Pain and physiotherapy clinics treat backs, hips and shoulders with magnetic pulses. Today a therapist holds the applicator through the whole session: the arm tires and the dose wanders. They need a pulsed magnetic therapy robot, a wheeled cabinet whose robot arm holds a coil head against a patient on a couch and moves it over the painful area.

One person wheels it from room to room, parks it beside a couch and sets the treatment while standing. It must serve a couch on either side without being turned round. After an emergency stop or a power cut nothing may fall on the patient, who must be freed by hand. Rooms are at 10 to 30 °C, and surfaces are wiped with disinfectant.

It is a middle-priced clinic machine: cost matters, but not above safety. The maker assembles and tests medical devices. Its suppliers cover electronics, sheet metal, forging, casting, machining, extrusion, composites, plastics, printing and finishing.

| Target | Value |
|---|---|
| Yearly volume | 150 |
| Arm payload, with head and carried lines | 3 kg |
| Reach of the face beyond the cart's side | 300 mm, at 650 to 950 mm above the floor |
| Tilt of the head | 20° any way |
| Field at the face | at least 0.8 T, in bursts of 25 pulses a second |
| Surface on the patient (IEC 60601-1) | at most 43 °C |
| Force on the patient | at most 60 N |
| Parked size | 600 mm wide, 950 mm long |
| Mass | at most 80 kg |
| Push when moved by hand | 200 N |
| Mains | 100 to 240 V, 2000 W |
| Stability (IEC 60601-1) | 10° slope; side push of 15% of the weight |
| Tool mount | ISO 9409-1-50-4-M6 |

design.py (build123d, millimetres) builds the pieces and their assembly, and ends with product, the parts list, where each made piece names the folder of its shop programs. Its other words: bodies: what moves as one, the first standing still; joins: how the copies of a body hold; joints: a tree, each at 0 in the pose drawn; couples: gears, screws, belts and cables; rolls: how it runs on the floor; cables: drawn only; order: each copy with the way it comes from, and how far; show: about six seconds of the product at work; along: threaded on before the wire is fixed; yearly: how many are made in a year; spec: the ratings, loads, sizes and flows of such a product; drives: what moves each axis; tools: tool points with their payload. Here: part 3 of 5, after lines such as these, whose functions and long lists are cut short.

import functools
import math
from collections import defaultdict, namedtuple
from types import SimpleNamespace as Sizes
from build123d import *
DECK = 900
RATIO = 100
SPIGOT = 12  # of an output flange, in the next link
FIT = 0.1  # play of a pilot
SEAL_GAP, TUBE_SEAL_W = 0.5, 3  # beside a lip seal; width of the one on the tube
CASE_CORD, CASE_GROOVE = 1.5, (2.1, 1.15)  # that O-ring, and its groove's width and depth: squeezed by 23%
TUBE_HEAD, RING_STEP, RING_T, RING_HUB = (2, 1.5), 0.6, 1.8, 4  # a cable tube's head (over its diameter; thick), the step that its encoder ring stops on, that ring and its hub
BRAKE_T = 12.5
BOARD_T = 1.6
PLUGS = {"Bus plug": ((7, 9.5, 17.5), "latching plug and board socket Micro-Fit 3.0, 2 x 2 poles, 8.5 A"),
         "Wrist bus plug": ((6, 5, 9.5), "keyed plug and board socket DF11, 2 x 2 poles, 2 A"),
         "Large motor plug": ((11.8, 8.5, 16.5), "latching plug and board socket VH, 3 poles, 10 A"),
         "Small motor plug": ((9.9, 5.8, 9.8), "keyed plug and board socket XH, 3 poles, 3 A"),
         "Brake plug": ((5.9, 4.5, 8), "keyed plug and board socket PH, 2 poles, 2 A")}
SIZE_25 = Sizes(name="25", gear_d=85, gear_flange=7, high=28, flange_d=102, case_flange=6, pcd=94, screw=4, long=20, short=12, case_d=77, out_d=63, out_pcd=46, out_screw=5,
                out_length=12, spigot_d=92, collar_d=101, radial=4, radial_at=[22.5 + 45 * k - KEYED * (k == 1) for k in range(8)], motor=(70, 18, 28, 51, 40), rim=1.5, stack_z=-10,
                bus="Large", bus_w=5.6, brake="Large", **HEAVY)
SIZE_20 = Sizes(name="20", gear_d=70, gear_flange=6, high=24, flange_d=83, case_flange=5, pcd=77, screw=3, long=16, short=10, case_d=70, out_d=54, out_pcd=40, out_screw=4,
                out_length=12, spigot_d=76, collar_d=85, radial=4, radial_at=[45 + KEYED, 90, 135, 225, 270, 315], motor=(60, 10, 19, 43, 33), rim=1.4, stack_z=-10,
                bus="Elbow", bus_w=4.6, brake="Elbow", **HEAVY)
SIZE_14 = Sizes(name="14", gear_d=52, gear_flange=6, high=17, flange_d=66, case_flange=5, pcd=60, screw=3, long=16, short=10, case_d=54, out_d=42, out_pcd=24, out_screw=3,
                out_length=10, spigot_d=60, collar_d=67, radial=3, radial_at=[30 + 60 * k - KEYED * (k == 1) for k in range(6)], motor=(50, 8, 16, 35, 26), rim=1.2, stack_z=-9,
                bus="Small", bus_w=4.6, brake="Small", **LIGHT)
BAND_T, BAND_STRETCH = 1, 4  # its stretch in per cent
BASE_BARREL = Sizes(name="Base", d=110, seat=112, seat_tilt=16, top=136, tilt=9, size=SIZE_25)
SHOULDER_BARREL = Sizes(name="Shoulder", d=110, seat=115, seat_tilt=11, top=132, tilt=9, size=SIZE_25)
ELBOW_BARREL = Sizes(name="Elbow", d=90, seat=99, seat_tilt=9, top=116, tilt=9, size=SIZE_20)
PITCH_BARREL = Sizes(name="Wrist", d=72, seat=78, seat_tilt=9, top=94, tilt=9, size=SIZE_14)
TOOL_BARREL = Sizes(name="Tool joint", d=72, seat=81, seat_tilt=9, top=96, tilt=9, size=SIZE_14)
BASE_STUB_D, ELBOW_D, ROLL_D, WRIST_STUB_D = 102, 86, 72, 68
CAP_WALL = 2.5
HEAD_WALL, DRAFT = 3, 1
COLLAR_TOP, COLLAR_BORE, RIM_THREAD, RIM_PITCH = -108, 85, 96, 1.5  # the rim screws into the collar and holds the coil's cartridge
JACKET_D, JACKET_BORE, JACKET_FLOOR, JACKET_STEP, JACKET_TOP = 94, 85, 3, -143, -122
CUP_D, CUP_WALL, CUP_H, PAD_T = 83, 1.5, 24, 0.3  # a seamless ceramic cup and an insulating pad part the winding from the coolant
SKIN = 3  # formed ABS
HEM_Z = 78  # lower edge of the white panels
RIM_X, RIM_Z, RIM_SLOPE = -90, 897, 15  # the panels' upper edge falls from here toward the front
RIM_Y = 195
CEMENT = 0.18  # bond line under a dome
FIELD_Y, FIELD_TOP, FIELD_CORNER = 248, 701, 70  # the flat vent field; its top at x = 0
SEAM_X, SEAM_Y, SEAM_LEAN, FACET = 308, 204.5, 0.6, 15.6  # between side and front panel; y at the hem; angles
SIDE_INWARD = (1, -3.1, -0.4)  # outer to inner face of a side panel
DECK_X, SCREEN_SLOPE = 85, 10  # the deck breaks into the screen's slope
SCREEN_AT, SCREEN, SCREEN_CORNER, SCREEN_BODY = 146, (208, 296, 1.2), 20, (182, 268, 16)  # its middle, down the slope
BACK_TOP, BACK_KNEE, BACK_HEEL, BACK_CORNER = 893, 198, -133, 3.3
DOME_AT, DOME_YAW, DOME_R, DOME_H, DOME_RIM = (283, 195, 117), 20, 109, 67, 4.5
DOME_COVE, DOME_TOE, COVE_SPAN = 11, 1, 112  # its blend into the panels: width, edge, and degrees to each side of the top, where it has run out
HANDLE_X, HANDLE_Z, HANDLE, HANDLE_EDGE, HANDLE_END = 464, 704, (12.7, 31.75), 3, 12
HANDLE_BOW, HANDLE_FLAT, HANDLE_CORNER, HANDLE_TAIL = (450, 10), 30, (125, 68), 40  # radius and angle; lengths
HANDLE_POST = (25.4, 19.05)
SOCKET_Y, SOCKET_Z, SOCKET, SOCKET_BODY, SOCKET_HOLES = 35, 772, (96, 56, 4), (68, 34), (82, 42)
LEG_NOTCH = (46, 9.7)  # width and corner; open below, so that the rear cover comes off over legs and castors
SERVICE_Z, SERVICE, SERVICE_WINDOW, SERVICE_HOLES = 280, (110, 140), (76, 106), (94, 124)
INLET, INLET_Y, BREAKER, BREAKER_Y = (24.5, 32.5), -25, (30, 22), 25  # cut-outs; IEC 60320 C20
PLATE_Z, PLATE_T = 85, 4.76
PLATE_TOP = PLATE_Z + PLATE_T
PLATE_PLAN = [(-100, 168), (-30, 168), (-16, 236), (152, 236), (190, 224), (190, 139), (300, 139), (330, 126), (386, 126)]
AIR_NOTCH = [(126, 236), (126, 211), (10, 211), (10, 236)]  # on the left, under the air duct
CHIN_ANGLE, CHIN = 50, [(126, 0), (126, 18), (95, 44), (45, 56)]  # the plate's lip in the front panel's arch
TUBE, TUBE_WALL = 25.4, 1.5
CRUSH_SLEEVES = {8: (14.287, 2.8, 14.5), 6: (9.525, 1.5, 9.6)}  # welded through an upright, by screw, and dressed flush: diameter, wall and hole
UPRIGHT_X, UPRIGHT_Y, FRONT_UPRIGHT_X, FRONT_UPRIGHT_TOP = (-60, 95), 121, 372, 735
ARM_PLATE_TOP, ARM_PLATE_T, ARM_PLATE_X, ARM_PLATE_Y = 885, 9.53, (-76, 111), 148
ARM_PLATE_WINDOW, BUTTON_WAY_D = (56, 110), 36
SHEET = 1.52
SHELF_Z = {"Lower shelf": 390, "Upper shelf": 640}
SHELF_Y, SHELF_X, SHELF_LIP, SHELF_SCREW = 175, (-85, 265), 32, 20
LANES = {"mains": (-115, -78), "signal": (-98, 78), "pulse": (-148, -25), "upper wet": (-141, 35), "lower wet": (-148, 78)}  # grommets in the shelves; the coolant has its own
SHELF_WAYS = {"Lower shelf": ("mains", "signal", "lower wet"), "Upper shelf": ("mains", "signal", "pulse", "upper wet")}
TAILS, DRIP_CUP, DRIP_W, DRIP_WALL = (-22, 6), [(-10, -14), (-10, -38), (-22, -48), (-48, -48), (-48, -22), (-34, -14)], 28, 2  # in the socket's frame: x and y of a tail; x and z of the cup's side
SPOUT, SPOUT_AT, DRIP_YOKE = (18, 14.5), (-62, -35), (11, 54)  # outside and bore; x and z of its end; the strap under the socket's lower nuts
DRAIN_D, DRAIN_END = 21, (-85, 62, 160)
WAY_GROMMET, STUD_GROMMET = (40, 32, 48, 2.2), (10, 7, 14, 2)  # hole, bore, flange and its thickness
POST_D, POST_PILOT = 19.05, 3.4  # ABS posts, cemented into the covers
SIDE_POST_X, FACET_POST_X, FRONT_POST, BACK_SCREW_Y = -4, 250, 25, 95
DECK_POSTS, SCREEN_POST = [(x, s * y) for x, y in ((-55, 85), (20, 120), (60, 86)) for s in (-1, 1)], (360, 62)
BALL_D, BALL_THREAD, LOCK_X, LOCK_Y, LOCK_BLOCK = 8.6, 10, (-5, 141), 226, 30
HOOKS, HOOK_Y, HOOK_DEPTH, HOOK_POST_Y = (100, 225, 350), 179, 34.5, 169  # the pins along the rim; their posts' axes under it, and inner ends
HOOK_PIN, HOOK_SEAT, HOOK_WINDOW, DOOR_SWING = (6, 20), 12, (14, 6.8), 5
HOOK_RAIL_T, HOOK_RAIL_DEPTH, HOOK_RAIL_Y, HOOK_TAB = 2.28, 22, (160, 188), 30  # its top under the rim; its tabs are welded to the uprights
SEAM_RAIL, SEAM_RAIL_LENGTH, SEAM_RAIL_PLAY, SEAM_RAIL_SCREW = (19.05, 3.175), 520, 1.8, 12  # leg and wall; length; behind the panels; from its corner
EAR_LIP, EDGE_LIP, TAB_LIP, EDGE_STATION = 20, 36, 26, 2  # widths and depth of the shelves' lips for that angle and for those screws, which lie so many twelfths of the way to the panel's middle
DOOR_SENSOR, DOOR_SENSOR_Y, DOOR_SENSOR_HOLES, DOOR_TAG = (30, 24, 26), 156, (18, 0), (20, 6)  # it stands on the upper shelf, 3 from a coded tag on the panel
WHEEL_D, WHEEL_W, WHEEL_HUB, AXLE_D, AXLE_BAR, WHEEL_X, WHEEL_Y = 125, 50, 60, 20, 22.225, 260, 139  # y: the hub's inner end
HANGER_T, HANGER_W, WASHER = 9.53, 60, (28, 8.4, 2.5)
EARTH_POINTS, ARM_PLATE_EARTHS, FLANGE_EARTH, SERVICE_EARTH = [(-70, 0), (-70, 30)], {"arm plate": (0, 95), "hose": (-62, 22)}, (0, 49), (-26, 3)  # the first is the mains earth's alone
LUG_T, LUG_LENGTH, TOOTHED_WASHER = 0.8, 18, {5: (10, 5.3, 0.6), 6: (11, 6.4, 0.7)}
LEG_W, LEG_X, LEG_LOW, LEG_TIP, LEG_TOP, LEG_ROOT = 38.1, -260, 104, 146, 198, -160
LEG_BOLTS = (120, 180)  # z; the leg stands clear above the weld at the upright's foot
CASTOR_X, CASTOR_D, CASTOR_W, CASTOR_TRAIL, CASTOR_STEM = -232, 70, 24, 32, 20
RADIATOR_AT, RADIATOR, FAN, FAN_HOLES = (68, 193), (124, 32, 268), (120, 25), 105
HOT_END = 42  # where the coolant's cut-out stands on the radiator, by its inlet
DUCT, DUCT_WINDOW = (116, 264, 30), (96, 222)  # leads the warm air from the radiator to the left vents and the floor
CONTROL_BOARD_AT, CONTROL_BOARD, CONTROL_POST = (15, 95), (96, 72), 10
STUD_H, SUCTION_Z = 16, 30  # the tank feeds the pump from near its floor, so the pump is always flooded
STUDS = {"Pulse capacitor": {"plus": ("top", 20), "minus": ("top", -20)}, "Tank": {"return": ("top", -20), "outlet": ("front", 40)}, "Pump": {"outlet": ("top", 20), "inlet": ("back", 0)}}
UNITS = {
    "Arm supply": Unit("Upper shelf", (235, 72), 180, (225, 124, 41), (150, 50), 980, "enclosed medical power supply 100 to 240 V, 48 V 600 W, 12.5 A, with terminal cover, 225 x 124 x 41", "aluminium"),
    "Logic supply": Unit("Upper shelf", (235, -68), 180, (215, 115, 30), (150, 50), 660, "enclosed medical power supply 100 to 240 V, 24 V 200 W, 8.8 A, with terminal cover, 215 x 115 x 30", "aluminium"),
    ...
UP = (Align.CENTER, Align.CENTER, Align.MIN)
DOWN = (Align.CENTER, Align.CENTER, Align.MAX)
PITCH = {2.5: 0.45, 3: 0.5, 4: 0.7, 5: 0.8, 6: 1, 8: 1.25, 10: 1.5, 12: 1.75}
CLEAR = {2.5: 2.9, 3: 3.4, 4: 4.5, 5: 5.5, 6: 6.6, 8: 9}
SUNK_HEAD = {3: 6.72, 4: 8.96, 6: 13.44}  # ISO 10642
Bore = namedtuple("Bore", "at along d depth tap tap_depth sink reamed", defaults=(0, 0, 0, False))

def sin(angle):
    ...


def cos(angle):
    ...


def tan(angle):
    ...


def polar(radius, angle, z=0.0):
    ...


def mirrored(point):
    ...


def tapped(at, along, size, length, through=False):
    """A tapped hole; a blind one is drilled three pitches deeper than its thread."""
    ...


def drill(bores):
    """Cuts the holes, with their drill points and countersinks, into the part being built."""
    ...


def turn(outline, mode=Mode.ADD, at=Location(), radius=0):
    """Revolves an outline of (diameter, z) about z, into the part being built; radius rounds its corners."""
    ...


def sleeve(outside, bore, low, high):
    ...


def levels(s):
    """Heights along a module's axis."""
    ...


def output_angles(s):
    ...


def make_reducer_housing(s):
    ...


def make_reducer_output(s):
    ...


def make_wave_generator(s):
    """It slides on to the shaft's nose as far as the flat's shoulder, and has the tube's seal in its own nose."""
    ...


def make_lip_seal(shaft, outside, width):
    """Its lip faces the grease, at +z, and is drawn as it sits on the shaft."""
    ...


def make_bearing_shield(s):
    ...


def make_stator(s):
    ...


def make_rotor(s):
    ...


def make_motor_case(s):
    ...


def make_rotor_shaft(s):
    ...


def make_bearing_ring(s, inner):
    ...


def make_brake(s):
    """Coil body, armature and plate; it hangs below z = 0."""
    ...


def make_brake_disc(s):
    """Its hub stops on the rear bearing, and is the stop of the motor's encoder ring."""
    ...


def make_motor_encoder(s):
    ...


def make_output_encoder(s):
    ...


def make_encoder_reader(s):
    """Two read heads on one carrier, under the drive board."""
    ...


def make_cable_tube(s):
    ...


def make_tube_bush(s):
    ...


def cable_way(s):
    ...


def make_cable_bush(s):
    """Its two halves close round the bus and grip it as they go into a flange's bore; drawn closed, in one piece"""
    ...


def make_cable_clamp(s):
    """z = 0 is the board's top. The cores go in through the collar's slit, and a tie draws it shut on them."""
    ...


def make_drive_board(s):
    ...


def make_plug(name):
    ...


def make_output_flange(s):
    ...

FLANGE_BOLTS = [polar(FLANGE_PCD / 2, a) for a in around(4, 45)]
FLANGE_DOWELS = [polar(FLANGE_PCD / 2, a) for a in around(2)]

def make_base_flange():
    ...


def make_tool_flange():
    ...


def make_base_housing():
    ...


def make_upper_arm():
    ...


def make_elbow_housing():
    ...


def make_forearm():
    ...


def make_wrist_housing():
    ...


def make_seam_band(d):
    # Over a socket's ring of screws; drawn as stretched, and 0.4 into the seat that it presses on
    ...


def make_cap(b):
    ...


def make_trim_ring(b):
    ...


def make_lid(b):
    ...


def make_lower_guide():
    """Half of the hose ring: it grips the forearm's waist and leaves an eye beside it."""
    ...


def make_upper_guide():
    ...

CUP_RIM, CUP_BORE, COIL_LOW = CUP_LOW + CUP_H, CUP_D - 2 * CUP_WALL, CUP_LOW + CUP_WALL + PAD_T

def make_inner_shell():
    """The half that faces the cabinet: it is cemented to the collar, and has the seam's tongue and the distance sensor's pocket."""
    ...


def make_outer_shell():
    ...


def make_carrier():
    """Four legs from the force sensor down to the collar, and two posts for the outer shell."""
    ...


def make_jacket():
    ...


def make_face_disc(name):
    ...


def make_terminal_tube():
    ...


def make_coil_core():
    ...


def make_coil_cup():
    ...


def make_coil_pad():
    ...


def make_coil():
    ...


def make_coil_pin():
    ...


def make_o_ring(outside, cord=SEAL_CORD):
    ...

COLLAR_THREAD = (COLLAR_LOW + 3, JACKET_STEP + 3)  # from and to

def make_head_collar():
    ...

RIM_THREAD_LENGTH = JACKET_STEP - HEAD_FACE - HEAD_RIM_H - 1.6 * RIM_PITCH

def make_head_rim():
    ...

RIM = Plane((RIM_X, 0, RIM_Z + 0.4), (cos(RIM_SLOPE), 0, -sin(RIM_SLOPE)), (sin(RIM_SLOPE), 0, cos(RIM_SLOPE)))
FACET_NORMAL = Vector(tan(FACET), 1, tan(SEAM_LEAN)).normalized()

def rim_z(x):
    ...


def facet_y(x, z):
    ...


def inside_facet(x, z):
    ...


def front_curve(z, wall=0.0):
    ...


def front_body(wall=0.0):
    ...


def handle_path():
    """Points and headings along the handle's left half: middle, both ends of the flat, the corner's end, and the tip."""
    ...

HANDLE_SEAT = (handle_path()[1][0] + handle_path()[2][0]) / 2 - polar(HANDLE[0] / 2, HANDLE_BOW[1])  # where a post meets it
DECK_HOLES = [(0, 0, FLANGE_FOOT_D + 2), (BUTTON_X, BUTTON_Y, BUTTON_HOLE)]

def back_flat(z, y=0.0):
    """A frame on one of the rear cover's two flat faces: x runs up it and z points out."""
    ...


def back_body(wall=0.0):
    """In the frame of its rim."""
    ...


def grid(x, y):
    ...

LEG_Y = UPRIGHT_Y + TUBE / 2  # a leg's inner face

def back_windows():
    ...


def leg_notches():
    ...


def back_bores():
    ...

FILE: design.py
def make_rear_cover():
    with BuildPart() as cover:
        add(back_body())
        add(back_body(SKIN), mode=Mode.SUBTRACT)
        split(bisect_by=Plane.XY)
        with BuildSketch(Plane.XY.offset(-1)):
            for openings, corner in ((back_windows(), BACK_CORNER), (leg_notches(), LEG_NOTCH[1])):
                for x, y, height, width in openings:
                    with Locations((x, y)):
                        RectangleRounded(height, width, corner)
        extrude(amount=200, mode=Mode.SUBTRACT)
        drill(back_bores())
    return cover.part


DOME = Plane((DOME_AT[0], facet_y(DOME_AT[0], DOME_AT[2]), DOME_AT[2]), Vector(1, -tan(FACET), 0), FACET_NORMAL)  # on the left facet
DOME_AXIS = Plane(DOME.location.inverse() * Plane(DOME_AT, (0, 0, -1), (sin(DOME_YAW), cos(DOME_YAW), 0)).location)


def bowl(wall=0.0):
    """In the dome's frame; it ends short of its equator, so that it leaves the mould."""
    rim = math.degrees(math.asin((DOME_RIM - wall / 5) / (DOME_H - wall)))
    arc = Edge.make_spline([((DOME_R - wall) * cos(a), 0, (DOME_H - wall) * sin(a)) for a in (rim + (90 - rim) * k / 16 for k in range(17))])
    section = Face(Wire([arc, *Wire.make_polygon([arc @ 1, (0, 0, (arc @ 0).Z), arc @ 0], False).edges()]))
    return Solid.revolve(section, 360, Axis.Z).moved(DOME_AXIS.location)


@functools.cache
def dome_seats():
    """The side and the front panel, in the dome's frame."""
    side = Solid.make_box(400, 400, 100, Plane((-400 + DOME.to_local_coords(Vector(SEAM_X, SEAM_Y, HEM_Z)).X, -200, CEMENT - 100)))
    return side, front_body(-0.3).split(Plane.YZ.offset(SEAM_X - 10)).moved(DOME.location.inverse())


@functools.cache
def dome_outside():
    """The bowl, with a cove lofted round its foot."""
    seats = [DOME_AXIS.to_local_coords(seat) for seat in dome_seats()]

    def section(angle, width):
        def on_bowl(z):
            return DOME_R * math.sqrt(1 - (z / DOME_H) ** 2)

        def seat(r):
            return max(p.Z for one in seats for p, _ in one.find_intersection_points(Axis(polar(r, angle, DOME_H), (0, 0, -1)))) + DOME_TOE

        low = seat(DOME_R - 2)
        out, high = on_bowl(low) + width - 1.5, low + width + 2
        top, corner, toe = polar(on_bowl(high) - 0.6, angle, high), polar(on_bowl(low) - 1.6, angle, low), polar(out, angle, seat(out))
        foot = [polar(r, angle, DOME_RIM - 1) for r in (out + (toe.Z - DOME_RIM + 1) * tan(8), DOME_R - 20)]
        return Wire([Edge.make_bezier(top, corner, toe), *Wire.make_polygon([toe, *foot, top], False).edges()])

    shares = [k / 8 for k in range(-8, 9)]
    cove = Solid.make_loft([section(180 + COVE_SPAN * t, 0.5 + DOME_COVE * (1 - t ** 10)) for t in shares]).split(Plane.XY.offset(DOME_RIM))
    return (bowl() + cove.moved(DOME_AXIS.location)).solid()


@functools.cache
def make_left_dome():
    """Its rim is cemented to the side panel and laps the front panel. It ends at their hem, above any sill that the wheels can climb."""
    hem = Plane(DOME.to_local_coords(Vector(DOME_AT[0], DOME.origin.Y, HEM_Z)), z_dir=(0, -cos(3 * DRAFT), -sin(3 * DRAFT)))
    with BuildPart() as dome:
        add(dome_outside())
        add(bowl(CAP_WALL), mode=Mode.SUBTRACT)
        split(bisect_by=hem)
        add([*dome_seats()], mode=Mode.SUBTRACT)
    return dome.part


def make_right_dome():
    with BuildPart() as dome:
        add(mirror(make_left_dome(), Plane.XZ, mode=Mode.PRIVATE))
    return dome.part


def handle_bores():
    out = polar(1, HANDLE_BOW[1])
    return [Bore(flip(HANDLE_SEAT + out * HANDLE[0]), flip(-out), CLEAR[6], HANDLE[0] + 0.5, sink=SUNK_HEAD[6] + 0.4) for flip in (Vector, mirrored)]


def make_handle():
    (middle, _), (a, _), (b, start), (c, end), (tip, _) = handle_path()
    half = [Edge.make_line(a, b), Edge.make_tangent_arc(b, polar(1, start), c), Edge.make_line(c, tip)]
    path = Wire([*half, Edge.make_three_point_arc(a, middle, mirrored(a)), *(e.mirror(Plane.XZ) for e in half)])
    with BuildPart() as handle:
        with BuildSketch(Plane(path @ 0, (0, 0, 1), path % 0)):
            RectangleRounded(HANDLE[1], HANDLE[0], HANDLE_EDGE)
        sweep(path=path)
        for flip in (Vector, mirrored):  # rounded tips
            with BuildSketch(Plane(flip(tip), flip(polar(1, end)), flip(polar(1, end + 90)))):
                Rectangle(2 * HANDLE_END, HANDLE[1] + 4)
                RectangleRounded(6 * HANDLE_END, HANDLE[1], HANDLE_END, align=(Align.MAX, Align.CENTER), mode=Mode.SUBTRACT)
            extrude(amount=HANDLE[0], both=True, mode=Mode.SUBTRACT)
        drill(handle_bores())
    return handle.part


HANDLE_POST_LENGTH = HANDLE_SEAT.X - FRONT_UPRIGHT_X - TUBE / 2


def handle_post_bores():
    return [tapped((0, 0, 0), (1, 0, 0), 6, 17), tapped((HANDLE_POST_LENGTH, 0, 0), -polar(1, HANDLE_BOW[1]), 6, 15)]


def make_handle_post():
    with BuildPart() as post:
        with BuildSketch(Plane.YZ):
            RectangleRounded(*HANDLE_POST, 2)
        extrude(amount=HANDLE_POST_LENGTH + 10)
        split(bisect_by=Plane((HANDLE_POST_LENGTH, 0, 0), z_dir=polar(1, HANDLE_BOW[1])), keep=Keep.BOTTOM)
        drill(handle_post_bores())
    return post.part


def facet_post_x(z):
    return FACET_POST_X - (z - SHELF_Z["Lower shelf"] + SHELF_SCREW) * tan(SEAM_LEAN) / tan(FACET)


POST_Y = SHELF_Y + STUD_GROMMET[3]
SHOULDER_LEAN = math.degrees(math.atan((FIELD_Y - RIM_Y) / (rim_z(0) - FIELD_TOP) / cos(RIM_SLOPE)))  # of a side panel's upper facet, seen along the rim


def hook_post_length():
    axis = RIM.from_local_coords((HOOKS[0], 0, -HOOK_DEPTH)) - Vector(SIDE_INWARD)
    return RIM_Y + (rim_z(axis.X) - axis.Z) * cos(RIM_SLOPE) * tan(SHOULDER_LEAN) + SIDE_INWARD[1] - HOOK_POST_Y


# Posts: length and the slant of the cemented end
POSTS = {"Side post": (FIELD_Y + SIDE_INWARD[1] - POST_Y, 0),
         "Facet post": (inside_facet(FACET_POST_X, SHELF_Z["Lower shelf"] - SHELF_SCREW).Y - POST_Y, math.degrees(math.acos(FACET_NORMAL.Y))),
         "Hook post": (hook_post_length(), SHOULDER_LEAN), "Front post": (FRONT_POST, 0), "Deck post": (DECK - SKIN - ARM_PLATE_TOP, 0),
         "Screen post": (DECK - (SCREEN_POST[0] - DECK_X) * tan(SCREEN_SLOPE) - SKIN / cos(SCREEN_SLOPE) - SHELF_Z["Upper shelf"], SCREEN_SLOPE)}


def post_bores(name):
    if name in ("Side post", "Facet post"):
        return [tapped((0, 0, 0), (0, 0, 1), 4, BALL_THREAD + 1.5)]
    if name == "Hook post":
        return [Bore(Vector(POST_D / 2, 0, HOOK_Y - HOOK_POST_Y), Vector(-1, 0, 0), HOOK_PIN[0] + FIT, HOOK_SEAT)]
    return [Bore(Vector(), Vector(0, 0, 1), POST_PILOT, min(14, POSTS[name][0] + 0.5))]


LOCK_END = FIELD_Y + SIDE_INWARD[1] - LOCK_Y


def lock_block_bores():
    return [Bore(Vector(), Vector(0, 0, 1), 5, 10)]


def make_lock_block():
    """It lies on the base plate, and its end at +y is cemented to a side panel."""
    with BuildPart() as block:
        with Locations((0, LOCK_END, 0)):
            Box(POST_D, LOCK_BLOCK, POST_D, align=(Align.CENTER, Align.MAX, Align.MIN))
        drill(lock_block_bores())
    return block.part


def make_post(name):
    length, slant = POSTS[name]
    with BuildPart() as post:
        Cylinder(POST_D / 2, length + 10, align=UP)
        split(bisect_by=Plane((0, 0, length), z_dir=(sin(slant), 0, cos(slant))), keep=Keep.BOTTOM)
        drill(post_bores(name))
    return post.part


# ================================================================ frame
# A flat lies on z = 0, its outline running anticlockwise. A lip is bent on the outline's edge from a to b; its outline and holes are given along that edge and from the end of the bend.
Flat = namedtuple("Flat", "t outline holes windows lips bores", defaults=((), (), (), ()))
Lip = namedtuple("Lip", "a b angle outline holes")


def both_sides(half):
    """An outline from its left half, given from the rear to the front."""
    return [(x, -y) for x, y in half] + half[::-1]

def make_flat(flat):
    t = flat.t
    with BuildPart() as part:
        with BuildSketch():
            Polygon(*flat.outline, align=None)
            for x, y, d in flat.holes:
                with Locations((x, y)):
                    Circle(d / 2, mode=Mode.SUBTRACT)
            for x, y, length, width in flat.windows:
                with Locations((x, y)):
                    Rectangle(length, width, mode=Mode.SUBTRACT)
        extrude(amount=t)
        for lip in flat.lips:  # inside radius: one thickness
            a, b = Vector(lip.a), Vector(lip.b)
            way = (b - a).normalized()
            hinge = Axis(a + Vector(0, 0, 2 * t if lip.angle > 0 else -t), way * (-1 if lip.angle > 0 else 1))
            add(Solid.revolve(Face(Wire.make_polygon([a, b, b + Vector(0, 0, t), a + Vector(0, 0, t)])), abs(lip.angle), hinge))
            face = Face(Wire.make_polygon([(u, -v, 0) for u, v in lip.outline]), [Wire.make_circle(d / 2, Plane((u, -v, 0))) for u, v, d in lip.holes])
            add(Solid.extrude(face, (0, 0, t)).moved(Plane(a, way, (0, 0, 1)).location).rotate(hinge, abs(lip.angle)))
        if flat.bores:
            drill(flat.bores)
    return part.part


def unit_places(unit):
    return [Pos(*at, SHELF_Z.get(unit.level, PLATE_TOP)) * Rot(0, 0, unit.turned) for at in (unit.at, *unit.more)]


def unit_screws(unit):
    return [(at * Pos(p)).position for at in unit_places(unit) for p in grid(*unit.holes)]


def unit_holes(level):
    return [(p.X, p.Y, CLEAR[4]) for unit in UNITS.values() if unit.level == level for p in unit_screws(unit)]


RADIATOR_FEET = [(RADIATOR_AT[0] + x, RADIATOR_AT[1]) for x in (-45, 45)]


def base_plate():
    x, y = PLATE_PLAN[-1]
    chin = [(y - u, v) for u, v in CHIN] + [(y + u, v) for u, v in CHIN[::-1]]
    outline = both_sides(PLATE_PLAN)
    outline[-3:-3] = AIR_NOTCH
    screws = [*RADIATOR_FEET, *((u, s * LOCK_Y) for u in LOCK_X for s in (1, -1))]
    return Flat(PLATE_T, outline, [*unit_holes("Base plate"), *((*p, CLEAR[4]) for p in screws)], lips=[Lip((x, -y), (x, y), CHIN_ANGLE, chin, [])],
                bores=[tapped((*p[:2], PLATE_T), (0, 0, -1), size, PLATE_T, True) for size, points in ((5, EARTH_POINTS), (4, [DRAIN_END])) for p in points])


DUCT_SCREWS = grid(FAN_HOLES, FAN_HOLES + FAN[0] + 1)


def air_duct():
    """The origin is the middle of the radiator's outer face; open below."""
    x, top, low, depth = DUCT[0] / 2, DUCT[1] / 2, 1 - RADIATOR[2] / 2, DUCT[2]
    corners = [(x, low), (x, top), (-x, top), (-x, low)]
    edges = [((x, low), (x, top - 4)), ((x - 4, top), (4 - x, top)), ((-x, top - 4), (-x, low))]
    return Flat(SHEET, corners, [(*p, CLEAR[4]) for p in DUCT_SCREWS], [(0, 0, *DUCT_WINDOW)], [Lip(a, b, 90, [(0, 0), (0, depth), (math.dist(a, b), depth), (math.dist(a, b), 0)], []) for a, b in edges])


UPRIGHTS = [(x, s * UPRIGHT_Y) for x in UPRIGHT_X for s in (1, -1)]
FRONT_UPRIGHTS = [(FRONT_UPRIGHT_X, s * HANDLE_SEAT.Y) for s in (1, -1)]
CONTROL_POSTS = grid(CONTROL_BOARD[0] - 9, CONTROL_BOARD[1] - 9)
DOOR_TAG_Z = SHELF_Z["Upper shelf"] + DOOR_SENSOR[2] / 2
SEAM_RAIL_PITCH = SHELF_Z["Upper shelf"] - SHELF_Z["Lower shelf"]


def front_post_frame(z, side=0):
    """Where a front post stands on a shelf's lip, in the middle or by the left or right edge; z points at the panel."""
    k = 12 - side * (12 - EDGE_STATION)
    at, up = front_curve(z)[k], front_curve(z + 1)[k] - front_curve(z - 1)[k]
    along = (at - front_curve(z, 1)[k]).cross(Vector(0, 0, -1))
    return Plane(at, along, along.cross(up)).offset(-SKIN - (0.25 if side else 0.1) - FRONT_POST).location


def seam_rail_frame(z=None):
    """The left rail's outer corner, at its middle or at that height: x runs inward, y forward along the panels, and z up the seam."""
    forward, middle = polar(1, -FACET), sum(SHELF_Z.values()) / 2 - SHELF_SCREW
    corner = inside_facet(SEAM_X, middle) - forward * SEAM_RAIL[0] / 2 - FACET_NORMAL * SEAM_RAIL_PLAY
    return Plane(corner, -FACET_NORMAL, forward.cross(FACET_NORMAL)).offset((z or middle) - middle)


def shelf(name):
    top, t = SHELF_Z[name], SHEET

    def strip(length, depth=SHELF_LIP):
        return [(0, 0), (0, depth - 4), (4, depth), (length - 4, depth), (length, depth - 4), (length, 0)]

    def lip_at(face, half, holes, depth=SHELF_LIP):
        """A lip whose outer face lies on that plane, half its width to each side of the plane's origin; its holes are level with that origin."""
        out, level = face.z_dir, Vector(face.z_dir.X, face.z_dir.Y).normalized()
        across, slope = Vector(0, 0, 1).cross(level), out.dot(level)
        bend = face.origin + level * ((face.origin.Z - top + 2 * t) * out.Z - 2 * t) / slope
        down = (face.origin - Vector(bend.X, bend.Y, top - 2 * t)).dot(level * out.Z - Vector(0, 0, slope))
        a, b = ((p.X, p.Y) for p in (bend - across * half, bend + across * half))
        return Lip(a, b, math.degrees(math.asin(out.Z)) - 90, strip(2 * half, depth), [(half + u, down, d) for u, d in holes])

    def other_side(lip):
        return Lip((lip.b[0], -lip.b[1]), (lip.a[0], -lip.a[1]), lip.angle, lip.outline, [(math.dist(lip.a, lip.b) - u, v, d) for u, v, d in lip.holes])

    (x0, x1), y, z, (leg, wall) = SHELF_X, SHELF_Y - 2 * t, top - SHELF_SCREW, SEAM_RAIL
    rail, middle, posts = seam_rail_frame(z), wall + 0.5 + EAR_LIP / 2, (SIDE_POST_X, facet_post_x(z))
    rear, front = lip_at(Plane(back_flat(z)).offset(-SKIN), BACK_SCREW_Y + 20, [(s * BACK_SCREW_Y, 3.3) for s in (1, -1)]), lip_at(Plane(front_post_frame(z)), 30, [(0, 4.8)])
    side = Lip((x1, y), (x0, y), -90, strip(x1 - x0), [(x1 - x, SHELF_SCREW - 2 * t, STUD_GROMMET[0]) for x in posts])
    ear = lip_at(Plane(rail.from_local_coords((middle, wall)), z_dir=-rail.y_dir), EAR_LIP / 2, [(SEAM_RAIL_SCREW - middle, 3.3)], TAB_LIP)
    edge = lip_at(Plane(front_post_frame(z, 1)), EDGE_LIP / 2, [(0, 4.8)], TAB_LIP)
    root, tip, notch = (Vector(p) + by for p, by in ((ear.b, rail.x_dir * 4), (ear.a, rail.y_dir * (leg - 3)), (edge.b, (Vector(edge.b) - edge.a).normalized() * 4)))  # reliefs beside those lips
    half = [rear.a, (x0 - 30, rear.a[1]), side.b, side.a, (x1, y - 4), (root.X, root.Y), ear.b, ear.a, (tip.X, tip.Y), (notch.X, notch.Y), edge.b, edge.a, (FRONT_UPRIGHT_X + 17, 120), front.b]
    if name == "Lower shelf":
        own = [(CONTROL_BOARD_AT[0] + x, CONTROL_BOARD_AT[1] + y, CLEAR[3]) for x, y in CONTROL_POSTS]
    else:
        own = [hole for s in (1, -1) for hole in ((SCREEN_POST[0], s * SCREEN_POST[1], 4.8), *((facet_post_x(DOOR_TAG_Z) + x, s * DOOR_SENSOR_Y, CLEAR[4]) for x, _ in grid(*DOOR_SENSOR_HOLES)))]
    return Flat(t, both_sides(half), [*unit_holes(name), *own, *((*LANES[lane], WAY_GROMMET[0]) for lane in SHELF_WAYS[name])], [(*p, TUBE + 0.3, TUBE + 0.3) for p in UPRIGHTS + FRONT_UPRIGHTS],
                [ear, other_side(ear), edge, other_side(edge), side, other_side(side), front, rear])


def hook_rail():
    """In the rim's frame."""
    rear, front = ((x - RIM_X + HOOK_RAIL_DEPTH * sin(RIM_SLOPE)) / cos(RIM_SLOPE) for x in UPRIGHT_X)
    (inner, outer), tab, web, end = HOOK_RAIL_Y, HOOK_TAB / 2, HOOK_RAIL_Y[0] - LEG_Y, HOOKS[-1] + 15
    return Flat(HOOK_RAIL_T, [(rear - tab, LEG_Y), (rear + tab, LEG_Y), (rear + tab + web, inner), (front - tab - web, inner), (front - tab, LEG_Y), (front + tab, LEG_Y), (front + tab + web, inner),
                              (end, inner), (end, outer), (HOOKS[0] - 15, outer), (rear - tab, inner)], windows=[(x, HOOK_Y, *HOOK_WINDOW) for x in HOOKS])


def seam_rail_bores():
    """The rail is as long above its upper screw as below its lower one, so one piece serves both sides."""
    return [Bore(Vector(SEAM_RAIL_SCREW, 0, s * SEAM_RAIL_PITCH / 2), Vector(0, 1, 0), 4.8, SEAM_RAIL[1] + 0.5) for s in (-1, 1)]


def make_seam_rail():
    leg, wall = SEAM_RAIL
    with BuildPart() as rail:
        with BuildSketch():
            Polygon((0, 0), (leg, 0), (leg, wall), (wall, wall), (wall, leg), (0, leg), align=None)
        extrude(amount=SEAM_RAIL_LENGTH / 2, both=True)
        drill(seam_rail_bores())
    return rail.part


def make_drip_cup():
    """In the hose socket's frame; open toward the socket."""
    (floor, _), (_, slant), (lip, mouth) = DRIP_CUP[3:]
    nuts = [p for p in grid(*SOCKET_HOLES) if p[0] < 0]
    with BuildPart() as cup:
        with BuildSketch(Plane.XZ):
            Polygon(*DRIP_CUP[::-1], align=None)
        extrude(amount=DRIP_W / 2, both=True)
        offset(amount=-DRIP_WALL, openings=cup.faces().sort_by(Axis.Z)[-1], kind=Kind.INTERSECTION)
        with BuildSketch(Plane.XZ):  # web to the strap
            Polygon((floor, slant), (lip - 3, mouth - 2), (lip - 3, -SKIN), (floor, -SKIN), align=None)
        extrude(amount=DRIP_WALL, both=True)
        with BuildSketch(Plane.XY.offset(-SKIN)):
            with Locations((nuts[0][0] - 1, 0)):
                RectangleRounded(DRIP_YOKE[0] + 1, DRIP_YOKE[1], 3)
            with Locations(nuts):
                Circle(CLEAR[4] / 2, mode=Mode.SUBTRACT)
        extrude(amount=-DRIP_WALL)
        spout, (outside, bore), length = Plane((SPOUT_AT[0], 0, SPOUT_AT[1]), z_dir=(1, 0, 0)).location, SPOUT, floor - SPOUT_AT[0]
        turn([(0, 0), (outside - 1, 0), (outside + 1, 4), (outside, 4), (outside, length), (0, length)], at=spout)  # barbed
        turn(sleeve(bore, 0, 0, length + DRIP_WALL), Mode.SUBTRACT, spout)
    return cup.part


def arm_plate():
    top, down = Vector(0, 0, ARM_PLATE_T), Vector(0, 0, -1)
    (x0, x1), y = ARM_PLATE_X, ARM_PLATE_Y
    return Flat(ARM_PLATE_T, both_sides([(x0, y - 5), (x0 + 5, y), (x1 - 5, y), (x1, y - 5)]), [(x, y, BUTTON_WAY_D) for x, y, _ in DECK_HOLES[1:]], [(0, 0, *ARM_PLATE_WINDOW)],
                bores=[*(tapped(p + top, down, 8, ARM_PLATE_T, True) for p in FLANGE_BOLTS), *(Bore(p + top, down, 6, ARM_PLATE_T + 1, reamed=True) for p in FLANGE_DOWELS),
                       *(Bore(Vector(p) + top, down, 4.8, ARM_PLATE_T + 0.5) for p in DECK_POSTS), *(tapped(Vector(p) + top, down, 5, ARM_PLATE_T, True) for p in ARM_PLATE_EARTHS.values())])


def axle_hanger():
    """The origin is the axle's centre."""
    top, w = PLATE_Z - WHEEL_D / 2, HANGER_W / 2
    return Flat(HANGER_T, [(-12, -22), (12, -22), (w, -4), (w, top), (-w, top), (-w, -4)], [(0, 0, round(AXLE_BAR + 0.3, 1))])


def service_plate():
    x, y = SERVICE[0] / 2, SERVICE[1] / 2
    return Flat(SHEET, both_sides([(-x, y - 4), (4 - x, y), (x - 4, y), (x, y - 4)]), [*((*p, CLEAR[4]) for p in grid(*SERVICE_HOLES)), (*SERVICE_EARTH, 5)], [(0, INLET_Y, *INLET), (0, BREAKER_Y, *BREAKER)])


def upright(name):
    """Length and holes of a tube of the frame."""
    if name == "Front upright":
        return FRONT_UPRIGHT_TOP - PLATE_TOP, [Bore(Vector(-TUBE / 2, 0, HANDLE_Z - PLATE_TOP), Vector(1, 0, 0), CRUSH_SLEEVES[6][2], TUBE + 0.5)]
    return ARM_PLATE_TOP - ARM_PLATE_T - PLATE_TOP, [Bore(Vector(0, -TUBE / 2, z - PLATE_TOP), Vector(0, 1, 0), CRUSH_SLEEVES[8][2], TUBE + 0.5) for z in LEG_BOLTS]


def make_upright(name):
    length, bores = upright(name)
    with BuildPart() as tube:
        with BuildSketch():
            RectangleRounded(TUBE, TUBE, 2 * TUBE_WALL)
            RectangleRounded(TUBE - 2 * TUBE_WALL, TUBE - 2 * TUBE_WALL, TUBE_WALL, mode=Mode.SUBTRACT)
        extrude(amount=length)
        drill(bores)
    return tube.part


def make_crush_sleeve(screw):
    d, wall, _ = CRUSH_SLEEVES[screw]
    with BuildPart() as tube:
        turn(sleeve(d, d - 2 * wall, -TUBE / 2, TUBE / 2))
    return tube.part


AXLE_HALF = WHEEL_Y + WHEEL_HUB - 0.2


def axle_outline():
    end = [(0, AXLE_HALF), (AXLE_D - FIT - 2, AXLE_HALF), (AXLE_D - FIT, AXLE_HALF - 1), (AXLE_D - FIT, WHEEL_Y - 0.2), (AXLE_BAR, WHEEL_Y - 1.2)]
    return end + [(d, -z) for d, z in end[::-1]]


def axle_bores():
    return [tapped((0, 0, s * AXLE_HALF), (0, 0, -s), 8, 17) for s in (1, -1)]


def make_axle():
    with BuildPart() as axle:
        turn(axle_outline())
        drill(axle_bores())
    return axle.part


def leg_outline():
    """x and z of a rear leg's side; the piece lies with its width along z."""
    x = UPRIGHT_X[0] + TUBE / 2 + 3
    return [(x, LEG_LOW), (x, LEG_TOP), (LEG_ROOT, LEG_TOP), (LEG_X, LEG_TIP), (LEG_X, LEG_LOW)]


LEG_WINDOW = (-110, 152, 52, 56, 10)  # lightening, inside the cabinet: x, z, length, height, radius


def leg_bores():
    return [*(tapped((UPRIGHT_X[0], z, LEG_W), (0, 0, -1), 8, LEG_W, True) for z in LEG_BOLTS), tapped((CASTOR_X, LEG_LOW, LEG_W / 2), (0, 1, 0), 12, CASTOR_STEM + 3)]


def leg_side():
    with BuildSketch() as side:
        Polygon(*leg_outline(), align=None)
        fillet(side.vertices(), LEG_WINDOW[4])
        with Locations(LEG_WINDOW[:2]):
            RectangleRounded(*LEG_WINDOW[2:], mode=Mode.SUBTRACT)
    return side.face()


def make_leg():
    with BuildPart() as leg:
        extrude(leg_side(), LEG_W, (0, 0, 1))
        drill(leg_bores())
    return leg.part


def make_control_board():
    with BuildPart() as board:
        Box(*CONTROL_BOARD, BOARD_T, align=UP)
        with Locations(CONTROL_POSTS):
            Hole(1.6)
    return board.part


# ================================================================ bought parts
def make_wheel():
    c, d = (WHEEL_HUB - WHEEL_W) / 2, WHEEL_D
    with BuildPart() as wheel:
        turn([(30.1, 1), (57, 1), (57, 27), (94, 27), (94, c), (d - 6, c), (d, c + 3), (d, c + WHEEL_W - 3), (d - 6, c + WHEEL_W), (94, c + WHEEL_W), (94, 33), (57, 33), (57, WHEEL_HUB - 1), (30.1, WHEEL_HUB - 1)])
    return wheel.part


def make_wheel_bearings():
    with BuildPart() as rings:
        turn([(AXLE_D, 0), (34, 0), (34, 0.9), (30, 0.9), (30, WHEEL_HUB - 0.9), (34, WHEEL_HUB - 0.9), (34, WHEEL_HUB), (AXLE_D, WHEEL_HUB)])
    return rings.part


def make_castor_stem():
    """A castor's pieces stand on the floor, under the swivel."""
    with BuildPart() as stem:
        turn([(0, LEG_LOW + CASTOR_STEM), (12, LEG_LOW + CASTOR_STEM), (12, LEG_LOW), (32, LEG_LOW), (32, 92), (14, 92), (14, 82), (22, 82), (22, 78), (0, 78)])
    return stem.part


def make_castor_fork():
    r, axle = CASTOR_D / 2, (-CASTOR_TRAIL, CASTOR_D / 2)
    with BuildPart() as fork:
        with BuildSketch(Plane.XZ):
            Polygon((0, 88), (-48, 84), (-CASTOR_TRAIL - r + 3, 42), (-CASTOR_TRAIL + 26, 16), (14, 62), align=None)
            with Locations(axle):
                Circle(r - 2)
        extrude(amount=20, both=True)
        turn([(0, 91.9), (38, 91.9), (42, 89), (42, 64), (30, 56), (0, 56)])
        with BuildSketch(Plane.XZ):  # the brake's pedal, drawn released and in one with the fork
            Polygon((-44, 83), (-62, 84), (-88, 70), (-86, 66), (-62, 76), (-72, 56), (-69, 54), (-54, 72), (-44, 74), align=None)
        extrude(amount=15, both=True)
        with Locations(Pos(axle[0], 0, axle[1]) * Rot(90, 0, 0)):
            Cylinder(r + 2, CASTOR_W + 1, mode=Mode.SUBTRACT)
            Cylinder(4, CASTOR_W + 2)
        turn(sleeve(35, 32, 90.4, 92), Mode.SUBTRACT)  # seam round the swivel's cover
        turn([(0, 92), (14.1, 92), (14.1, 82.1), (22.2, 82.1), (22.2, 77.9), (0, 77.9)], Mode.SUBTRACT)
    return fork.part


def make_castor_wheel():
    with BuildPart() as wheel:
        Cylinder(CASTOR_D / 2, CASTOR_W)
        fillet(wheel.edges().filter_by(GeomType.CIRCLE), 6)
        Hole(4.05)
    return wheel.part


def make_screen():
    with BuildPart() as screen:
        with BuildSketch():
            RectangleRounded(*SCREEN[:2], SCREEN_CORNER)
        extrude(amount=SCREEN[2])
        with BuildSketch():
            RectangleRounded(*SCREEN_BODY[:2], 6)
        extrude(amount=-SCREEN_BODY[2])
    return screen.part


def make_stop_button():
    with BuildPart() as button:
        turn([(0, 31), (22, 30.5), (30, 28), (31, 24), (27, 21.5), (21, 21), (21, 15), (24, 14), (24, 9), (21, 8), (21, 4), (25, 3), (25, 0), (22, 0), (22, -16), (19, -16), (19, -40), (0, -40)])
    return button.part


def make_power_button():
    with BuildPart() as button:
        turn([(0, 2.5), (17, 2.5), (17, 1.2), (18, 1.2), (18, 2.2), (23, 2.2), (25, 1), (25, 0), (22, 0), (22, -16), (19, -16), (19, -30), (0, -30)])
    return button.part


def make_panel_nut():
    with BuildPart() as nut:
        with BuildSketch():
            RegularPolygon(12.5, 6, major_radius=False)
            Circle(11, mode=Mode.SUBTRACT)
        extrude(amount=4)
    return nut.part


def make_hose_socket():
    with BuildPart() as socket:
        with BuildSketch():
            RectangleRounded(*SOCKET[:2], 6)
            with Locations(grid(*SOCKET_HOLES)):
                Circle(CLEAR[4] / 2, mode=Mode.SUBTRACT)
        extrude(amount=SOCKET[2])
        with BuildSketch():
            RectangleRounded(*SOCKET_BODY, 5)
        extrude(amount=-14)
        with Locations((0, 0, SOCKET[2])):
            Box(50, 22, 12, align=DOWN, mode=Mode.SUBTRACT)
        Hole(3.1)
    return socket.part


PLUG_OUTLET = Pos(-28, 0, 20) * Rot(0, -52, 0)
PLUG_OUTLET_LENGTH = 66


def make_hose_plug():
    with BuildPart() as plug:
        with BuildSketch(Plane.XY.offset(SOCKET[2])):
            RectangleRounded(SOCKET_BODY[0] + 4, SOCKET_BODY[1] + 6, 8)
        extrude(amount=26)
        fillet(plug.faces().sort_by(Axis.Z)[-1].edges(), 5)
        with Locations((0, 0, SOCKET[2])):
            Box(49.9, 21.9, 11, align=DOWN)
        turn([(0, 28), (32, 28), (32, 38), (28, 41), (0, 41)])  # locking knob
        turn([(0, -16), (10, -16), (10, -14), (6, -14), (6, 0), (0, 0)])  # its quarter-turn bolt
        turn([(0, 0), (30, 0), (30, 30), (25, 32), (23, PLUG_OUTLET_LENGTH), (0, PLUG_OUTLET_LENGTH)], at=PLUG_OUTLET)
    return plug.part


def make_snap_in(size, inlet):
    """The mains inlet or the breaker."""
    with BuildPart() as part:
        Box(size[0] + 5, size[1] + 5, 2.5, align=UP)
        Box(size[0] - 0.2, size[1] - 0.2, 28, align=DOWN)
        with BuildSketch(Plane.XZ):  # barbs
            Polygon(*[(s * (size[0] / 2 + x), z) for s, x, z in ((-1, 0.6, -SHEET), (-1, -0.1, -8), (1, -0.1, -8), (1, 0.6, -SHEET))], align=None)
        extrude(amount=4, both=True)
        with Locations((0, 0, 2.5)):
            if inlet:
                Box(size[0] - 4, size[1] - 4, 20, align=DOWN, mode=Mode.SUBTRACT)
            else:
                Cylinder(9, size[1] - 6, rotation=(90, 0, 0))
        if inlet:
            with Locations((-4, -6.5, -17.5), (-4, 6.5, -17.5), (4, 0, -17.5)):
                Box(2, 5, 16, align=UP)
    return part.part


def stud_frame(name, stud):
    (length, _, height), (face, across) = UNITS[name].size, STUDS[name][stud]
    side = {"top": 0, "front": 1, "back": -1}[face]
    return Pos(side * length / 2, across, SUCTION_Z if side else height) * Rot(0, 90 * side, 0)


def make_unit(name):
    """A bought unit's case, with a terminal strip at +x and fins or vents in its top."""
    unit = UNITS[name]
    length, width, height = unit.size
    with BuildPart() as case:
        with BuildSketch():
            RectangleRounded(length, width, 50 if name == "Pulse capacitor" else 15 if unit.level == "Base plate" else 2)
            if name == "Pulse capacitor":
                Rectangle(length - 14, width - 14)
        extrude(amount=height)
        for stud in STUDS.get(name, ()):
            with Locations(stud_frame(name, stud)):
                Cylinder(6, STUD_H, align=UP)
        with Locations((0, 0, height)):
            if name == "Tank":
                with Locations((-45, 0)):
                    Cylinder(20, 14, align=UP)
            elif name not in STUDS:
                with Locations((length / 2, 0)):
                    Box(30, width - 10, height, mode=Mode.SUBTRACT)
                with Locations((-10, 0)):
                    with GridLocations(0, 12, 1, int(width / 12) - 1):
                        Box(length - 45, 6, height / 2 if name == "Thyristor stack" else 4, mode=Mode.SUBTRACT)
        with Locations(grid(*unit.holes)):
            Cylinder(2, 7, align=UP, mode=Mode.SUBTRACT)
    return case.part


FAN_Z = [RADIATOR[2] / 2 + s * FAN[0] / 2 + s * 0.5 for s in (-1, 1)]


def make_radiator():
    with BuildPart() as radiator:
        Box(*RADIATOR, align=UP)
        with Locations((0, 0, RADIATOR[2] / 2)):
            with GridLocations(9, 0, 11, 1):  # air ways between the tubes
                Box(6, RADIATOR[1], RADIATOR[2] - 50, mode=Mode.SUBTRACT)
        with Locations([(x, s * RADIATOR[1] / 2, z + v) for s in (1, -1) for z in FAN_Z for x, v in grid(FAN_HOLES, FAN_HOLES)]):
            Cylinder(2, 14, rotation=(90, 0, 0), mode=Mode.SUBTRACT)
        with Locations([*((x - RADIATOR_AT[0], 0, 0) for x, _ in RADIATOR_FEET), (HOT_END, 0, RADIATOR[2] - 7)]):
            Cylinder(2, 7, align=UP, mode=Mode.SUBTRACT)
    return radiator.part


def make_fan():
    with BuildPart() as fan:
        with BuildSketch():
            RectangleRounded(FAN[0], FAN[0], 6)
            Circle(FAN[0] / 2 - 3, mode=Mode.SUBTRACT)
            with Locations(grid(FAN_HOLES, FAN_HOLES)):
                Circle(CLEAR[4] / 2, mode=Mode.SUBTRACT)
            Circle(21)
        extrude(amount=FAN[1])
        with PolarLocations(39, 4):  # struts
            Box(39, 4, 2, align=UP)
        with Locations((0, 0, 14)):
            with PolarLocations(37, 7):  # blades
                Box(35, 26, 1.5, rotation=(35, 0, 0))
    return fan.part


def make_earth_lug():
    with BuildPart() as lug:
        turn(sleeve(9.5, 5.3, 0, LUG_T))
        with Locations((5.5, 0, 0)):
            Box(5, 3.4, LUG_T, align=UP)
        turn([(0, 7.3), (4.9, 7.3), (4.9, LUG_LENGTH), (0, LUG_LENGTH)], at=Pos(0, 0, 2) * Rot(0, 90, 0))
    return lug.part


def make_grommet(hole, bore, flange, lip):
    """The sheet lies under z = 0."""
    with BuildPart() as grommet:
        turn([(bore, lip), (flange - lip, lip), (flange, 0), (hole, 0), (hole, -SHEET), (flange, -SHEET), (flange - lip, -SHEET - lip), (bore, -SHEET - lip)])
    return grommet.part


def make_ball_stud():
    _, neck, _, lip = STUD_GROMMET
    behind = -SHEET - 2 * lip
    with BuildPart() as stud:
        turn([(0, BALL_THREAD), (4, BALL_THREAD), (4, 0), (neck, 0), (neck, behind), (BALL_D, behind - 1.2), (BALL_D, behind - 2.4), (5, behind - 6.5), (0, behind - 6.5)])
        with BuildSketch(Plane.XY.offset(behind - 6.5)):
            RegularPolygon(1.5, 6, major_radius=False)
        extrude(amount=3, mode=Mode.SUBTRACT)
    return stud.part


def make_door_sensor():
    with BuildPart() as sensor:
        Box(*DOOR_SENSOR, align=UP)
        with Locations(grid(*DOOR_SENSOR_HOLES)):
            Cylinder(2, 8, align=UP, mode=Mode.SUBTRACT)
    return sensor.part


def make_door_tag():
    d, t = DOOR_TAG
    with BuildPart() as tag:
        turn([(0, BALL_THREAD), (4, BALL_THREAD), (4, 0), (d, 0), (d, 1 - t), (d - 2, -t), (0, -t)])
    return tag.part


def make_clinch_stud():
    with BuildPart() as stud:
        turn([(0, 0), (5, 0), (5, 11.4), (3.8, 12), (0, 12)])
    return stud.part


def make_lock_nut():
    with BuildPart() as nut:
        add(make_nut(4))
        turn([(4, 3.2), (6.6, 3.2), (5.6, 5), (4, 5)])
    return nut.part


CAP_HEAD = {2.5: 4.5, 3: 5.5, 4: 7, 5: 8.5, 6: 10, 8: 13}
HEX_KEY = {2.5: 2, 3: 2.5, 4: 3, 5: 4, 6: 5, 8: 6}
NUT = {2.5: (5, 2), 3: (5.5, 2.4), 4: (7, 3.2), 5: (8, 4.7)}
PLAIN_WASHER = {4: (9, 4.3, 0.8), 5: (10, 5.3, 1)}


def make_screw(kind, d, length):
    tip = [(d, 0.12 * d - length), (0.76 * d, -length), (0, -length)]
    with BuildPart() as screw:
        if kind == "ISO4762":
            top, key = d, HEX_KEY[d]
            turn([(0, d), (0.9 * CAP_HEAD[d], d), (CAP_HEAD[d], 0.9 * d), (CAP_HEAD[d], 0), (d, 0), *tip])
        elif kind == "ISO10642":
            top, key = 0, {3: 2, 4: 2.5, 6: 4}[d]
            turn([(0, 0), (SUNK_HEAD[d], 0), (d, (d - SUNK_HEAD[d]) / 2), *tip])
        elif kind == "ISO4026":
            top, key = 0, d / 2
            turn([(0, 0), (d, 0), *tip])
        elif kind == "ISO7380":
            top, key = 0.55 * d, 2.5
            turn([(0, top), (0.8 * d, top), (1.72 * d, 0.22 * d), (1.9 * d, 0.08 * d), (1.9 * d, 0), (d, 0), *tip])
        else:
            top, key = 0.83 * d, 0.6 * d
            turn([(0, top), (1.24 * d, top), (1.9 * d, 0.48 * d), (1.9 * d, 0), (d, 0), (d, 0.8 * d - length), (0.2 * d, -length), (0, -length)])
        with BuildSketch(Plane.XY.offset(top)):
            RegularPolygon(key / 2, 6, major_radius=False)
        extrude(amount=-(0.33 if kind == "ISO7380" else 0.5) * d, mode=Mode.SUBTRACT)
    return screw.part


def make_nut(d):
    with BuildPart() as nut:
        with BuildSketch():
            RegularPolygon(NUT[d][0] / 2, 6, major_radius=False)
            Circle(d / 2, mode=Mode.SUBTRACT)
        extrude(amount=NUT[d][1])
    return nut.part


def make_standoff(d, length, stud):
    with BuildPart() as standoff:
        with BuildSketch():
            RegularPolygon(NUT[d][0] / 2, 6, major_radius=False)
        extrude(amount=length)
        Cylinder(d / 2, stud, align=DOWN)
        with Locations((0, 0, length)):
            Cylinder(d / 2, 6, align=DOWN, mode=Mode.SUBTRACT)
    return standoff.part


def make_dowel(d, length):
    with BuildPart() as dowel:
        Cylinder(d / 2, length, align=UP)
        chamfer(dowel.edges().filter_by(GeomType.CIRCLE), d / 10)
    return dowel.part


def make_washer(outside, bore, thickness):
    with BuildPart() as washer:
        turn(sleeve(outside, bore, 0, thickness))
    return washer.part


# ================================================================ the pieces
PIECES, MAKERS = {}, {}
WHITE, WHITE_ABS, GREY, BLACK, METALLIC = "white paint", "white plastic", "#77797c paint", "black paint", "#4b4d50 paint"
CAST, BAR, STEEL, ABS = "aluminium A356", "aluminium 6061-T6", "mild steel S235", "ABS V0"


# Every screw in metal and without a lock washer or lock nut gets medium thread locker, for which joins has no word
def made(name, material, finish, make, *arguments, **more):
    PIECES[name] = {"folder": name.lower().replace(" ", "_"), "material": material, "finish": finish, **more}
    MAKERS[name] = functools.partial(make, *arguments)


def bought(name, what, make, *arguments, **more):
    PIECES[name] = {"bought": what, **more}
    MAKERS[name] = functools.partial(make, *arguments)
    return name


def listed(vector):
    return [round(v, 4) + 0.0 for v in Vector(vector)]


def thread(d, start, length, male=False, pitch=None):
    """A thread from a point, along z unless its length is a vector."""
    end = Vector(start) + (length if isinstance(length, Vector) else Vector(0, 0, length))
    return {"male": male, "d": d, "pitch": pitch or PITCH[d], "from": listed(start), "to": listed(end)}


def screw(d, length, kind="ISO4762"):
    name = {"ISO4762": f"Screw M{d}x{length}", "ISO10642": f"Countersunk screw M{d}x{length}", "ISO7380": f"Button screw M{d}x{length}", "ISO4026": f"Set screw M{d}x{length}",
            "TAPPING": f"Tapping screw {d}x{length}"}[kind]
    return bought(name, f"{kind} {'M' * (kind != 'TAPPING')}{d}x{length}", make_screw, kind, d, length)


def nut(d):
    return bought(f"Nut M{d}", f"ISO4032 M{d}", make_nut, d)


def washer(d):
    return bought(f"Washer M{d}", f"ISO7089 M{d}", make_washer, *PLAIN_WASHER[d])


def dowel(d, length):
    return bought(f"Dowel {d}x{length}", f"ISO2338 {d}x{length}", make_dowel, d, length)


def standoff(d, length, stud):
    return bought(f"Standoff M{d}x{length}", f"hexagon standoff M{d} x {length}, male and female", make_standoff, d, length, stud, finish="brass", material="brass C360",
                  threads=[thread(d, (0, 0, 0), -stud, True), thread(d, (0, 0, length), -6)])


# Bought with each size of module: the motor's data and grams; the reducer's grams; the brake's torque and grams; and the reducer's limits, which are the joint's:
# lasting (average) torque, repeated peak torque and tilting moment. Each motor, times the ratio times 0.7 for gear and seals, gives more, so its drive limits the current.
# The elbow's brake has the large one's outline and lighter springs, so that a stop doesn't overload its smaller reducer.
# The reducers are housed short-cup units of the CSD-2UH class, with its body diameters and ratings; their flanges and the brakes' outlines follow no one catalogue
MODULES = [(SIZE_25, "48 V, 8.2 A and 1.25 N m rated, 3.5 N m peak", (273, 112), (690, 310, 48), (1.3, 170), (75, 110, 156)),
           (SIZE_20, "48 V, 5.5 A and 0.5 N m rated, 1.4 N m peak", (140, 54), (385, 200, 37), (0.6, 170), (34, 57, 91)),
           (SIZE_14, "48 V, 3.4 A and 0.25 N m rated, 0.7 N m peak", (85, 33), (185, 110, 11), (0.32, 80), (7.7, 19, 41))]
TORQUES = {s.name: torques for s, *_, torques in MODULES}
BRAKES = {s.name: brake for s, *_, brake, _ in MODULES}
# Only these two brakes have coils that the release battery can open. The others need 36 V, so the battery cannot let shoulder, elbow or forearm fall.
RELEASED = {"base swivel": ("Base", SIZE_25), "wrist pitch": ("Pitch", SIZE_14)}


def list_brake(name, s, coil):
    torque, grams = BRAKES[s.name]
    what = f"thin hollow spring brake {s.brake_d} x {BRAKE_T}, {torque} N m, {coil}"
    bought(f"{name} brake", what, make_brake, s, material=STEEL, finish="blackened steel", grams=grams)
    bought(f"{name} brake disc", what, make_brake_disc, s, material="alloy steel 42CrMo4", finish="steel", grams=grams // 8)

def list_module(s, motor, motor_grams, reducer_grams):
    n, rear, steel = s.name, s.rear.capitalize(), dict(material="alloy steel 42CrMo4", finish="steel")
    made(f"Motor case {n}", BAR, "aluminium", make_motor_case, s)
    made(f"Bearing shield {n}", BAR, "aluminium", make_bearing_shield, s)
    made(f"Rotor shaft {n}", "alloy steel 42CrMo4", "steel", make_rotor_shaft, s)
    made(f"Cable tube {n}", BAR, "aluminium", make_cable_tube, s)
    made(f"Output flange {n}", BAR, "aluminium", make_output_flange, s)
    made(f"{rear} drive board", "FR4", "green", make_drive_board, s)
    made(f"{s.bus} cable clamp", "PA12", "white plastic", make_cable_clamp, s)
    bought(f"{s.bus} cable bush", f"split nylon strain relief bush for a hole of {cable_way(s)} and a lead of {s.bus_w}", make_cable_bush, s, material="PA6", finish="black plastic")
    for name, sizes in (("shaft", (s.bearing[0], *s.shaft_seal)), ("tube", (s.tube[0], s.tube_seal, TUBE_SEAL_W))):
        bought(f"{rear} {name} seal", "springless shaft lip seal for grease, type G, {} x {} x {}, NBR".format(*sizes), make_lip_seal, *sizes, material="rubber NBR", finish="black rubber")
    bought(f"Case seal {n}", f"ORING {s.motor[0] + 2 - 2 * CASE_CORD:.0f}x{CASE_CORD}", make_o_ring, s.motor[0] + 2, CASE_CORD, material="rubber NBR", finish="black rubber")
    what = f"frameless servo motor {s.motor[0]} x {s.motor[1]}, {motor}"
    bought(f"Stator {n}", what, make_stator, s, material="copper", finish="copper", grams=motor_grams[0])
    bought(f"Rotor {n}", what, make_rotor, s, **steel, grams=motor_grams[1])
    what = f"short-cup strain wave reducer size {n}, ratio {RATIO}, " + "{} N m lasting, {} N m peak, with crossed roller bearing for {} N m and lip seal".format(*TORQUES[n])
    bought(f"Reducer housing {n}", what, make_reducer_housing, s, **steel, grams=reducer_grams[0])
    bought(f"Reducer output {n}", what, make_reducer_output, s, **steel, grams=reducer_grams[1],
           threads=[thread(s.out_screw, polar(s.out_pcd / 2, a, levels(s).output), -11) for a in output_angles(s)])
    bought(f"Wave generator {n}", what, make_wave_generator, s, **steel, grams=reducer_grams[2])
    what = f"BEARING 680{4 if s.rear == 'large' else 2}"  # sealed on both sides (2RS), and greased for life
    bought(f"{rear} bearing outer ring", what, make_bearing_ring, s, False)
    bought(f"{rear} bearing inner ring", what, make_bearing_ring, s, True)
    bought(f"{rear} tube bush", f"dry-running polymer plain bush {s.tube[0]} x {s.bush[0]} x {s.bush[1]}", make_tube_bush, s, material="acetal (POM)", finish="yellow plastic")
    list_brake(s.brake, s, "48 V 5 W, opens from 36 V")
    bought(f"{rear} motor encoder ring", f"magnetic nonius ring {s.ring_d} x {s.nose}, 17 bit, on its hub", make_motor_encoder, s, material="stainless steel 430", finish="blackened steel")
    bought(f"{rear} output encoder ring", f"magnetic nonius ring {s.nose + 4} x {s.tube[0] - RING_STEP:.1f}, 19 bit, on its hub", make_output_encoder, s, material="stainless steel 430", finish="blackened steel")
    bought(f"{rear} encoder reader", f"dual absolute encoder read head for rings {s.ring_d} and {s.nose + 4}, 3.3 V 60 mA", make_encoder_reader, s, material="FR4", finish="black plastic", grams=1)


for module in MODULES:
    list_module(*module[:-2])
for name, s in RELEASED.values():
    list_brake(name, s, "24 V 5 W")
for name, (_, what) in PLUGS.items():
    bought(name, what, make_plug, name, material="PA6", finish="white plastic", grams=2)
for name, make in (("Base housing", make_base_housing), ("Upper arm", make_upper_arm), ("Elbow housing", make_elbow_housing), ("Forearm", make_forearm), ("Wrist housing", make_wrist_housing)):
    made(name, CAST, WHITE, make)
for b in (BASE_BARREL, SHOULDER_BARREL, ELBOW_BARREL, PITCH_BARREL, TOOL_BARREL):
    made(f"{b.name} cap", "PA12", WHITE, make_cap, b)
    made(f"Trim ring {b.d}", BAR, "aluminium", make_trim_ring, b)
    made(f"Lid {b.d}", "PA12", WHITE, make_lid, b)
for d in (BASE_STUB_D, ELBOW_D, ROLL_D, WRIST_STUB_D):
    bought(f"Seam band {d}", f"flat silicone sealing band {SPIGOT} wide, {BAND_STRETCH}% under the size of its seat", make_seam_band, d, material="silicone", finish="white rubber", flexible=True)
made("Base flange", BAR, "aluminium", make_base_flange)
made("Tool flange", BAR, WHITE, make_tool_flange)
made("Lower hose guide", "PA12", WHITE, make_lower_guide)
made("Upper hose guide", "PA12", WHITE, make_upper_guide)

made("Inner head shell", ABS, WHITE_ABS, make_inner_shell)
made("Outer head shell", ABS, WHITE_ABS, make_outer_shell)
made("Coil carrier", "PA12", "white plastic", make_carrier)
made("Coil jacket", "PPSU", "white plastic", make_jacket)
made("Coil core", "PPSU", "white plastic", make_coil_core)
made("Terminal tube", "PPSU", "white plastic", make_terminal_tube)
made("Head face", "ABS", WHITE_ABS, make_face_disc, "Head face")
made("Face foam", "foam", "white plastic", make_face_disc, "Face foam")
made("Coil", "copper", "copper", make_coil)
made("Coil pin", "copper", "copper", make_coil_pin)
made("Head collar", "ABS", GREY, make_head_collar, threads=[thread(RIM_THREAD, (0, 0, COLLAR_THREAD[0]), COLLAR_THREAD[1] - COLLAR_THREAD[0], pitch=RIM_PITCH)])
made("Head rim", "ABS", "silver paint", make_head_rim, threads=[thread(RIM_THREAD, (0, 0, JACKET_STEP - 1), 1 - RIM_THREAD_LENGTH, True, RIM_PITCH)])
bought("Coil cup", f"alumina dish {CUP_D} x {CUP_H}, wall {CUP_WALL}, ground bore, 24 W/m K, 15 kV a mm", make_coil_cup, material="ceramic", finish="white plastic", grams=64)
bought("Coil pad", f"heat-conducting insulating disc {CUP_BORE} x {PAD_T}, glass cloth and silicone, 6 kV", make_coil_pad, material="silicone", finish="grey rubber", grams=3)
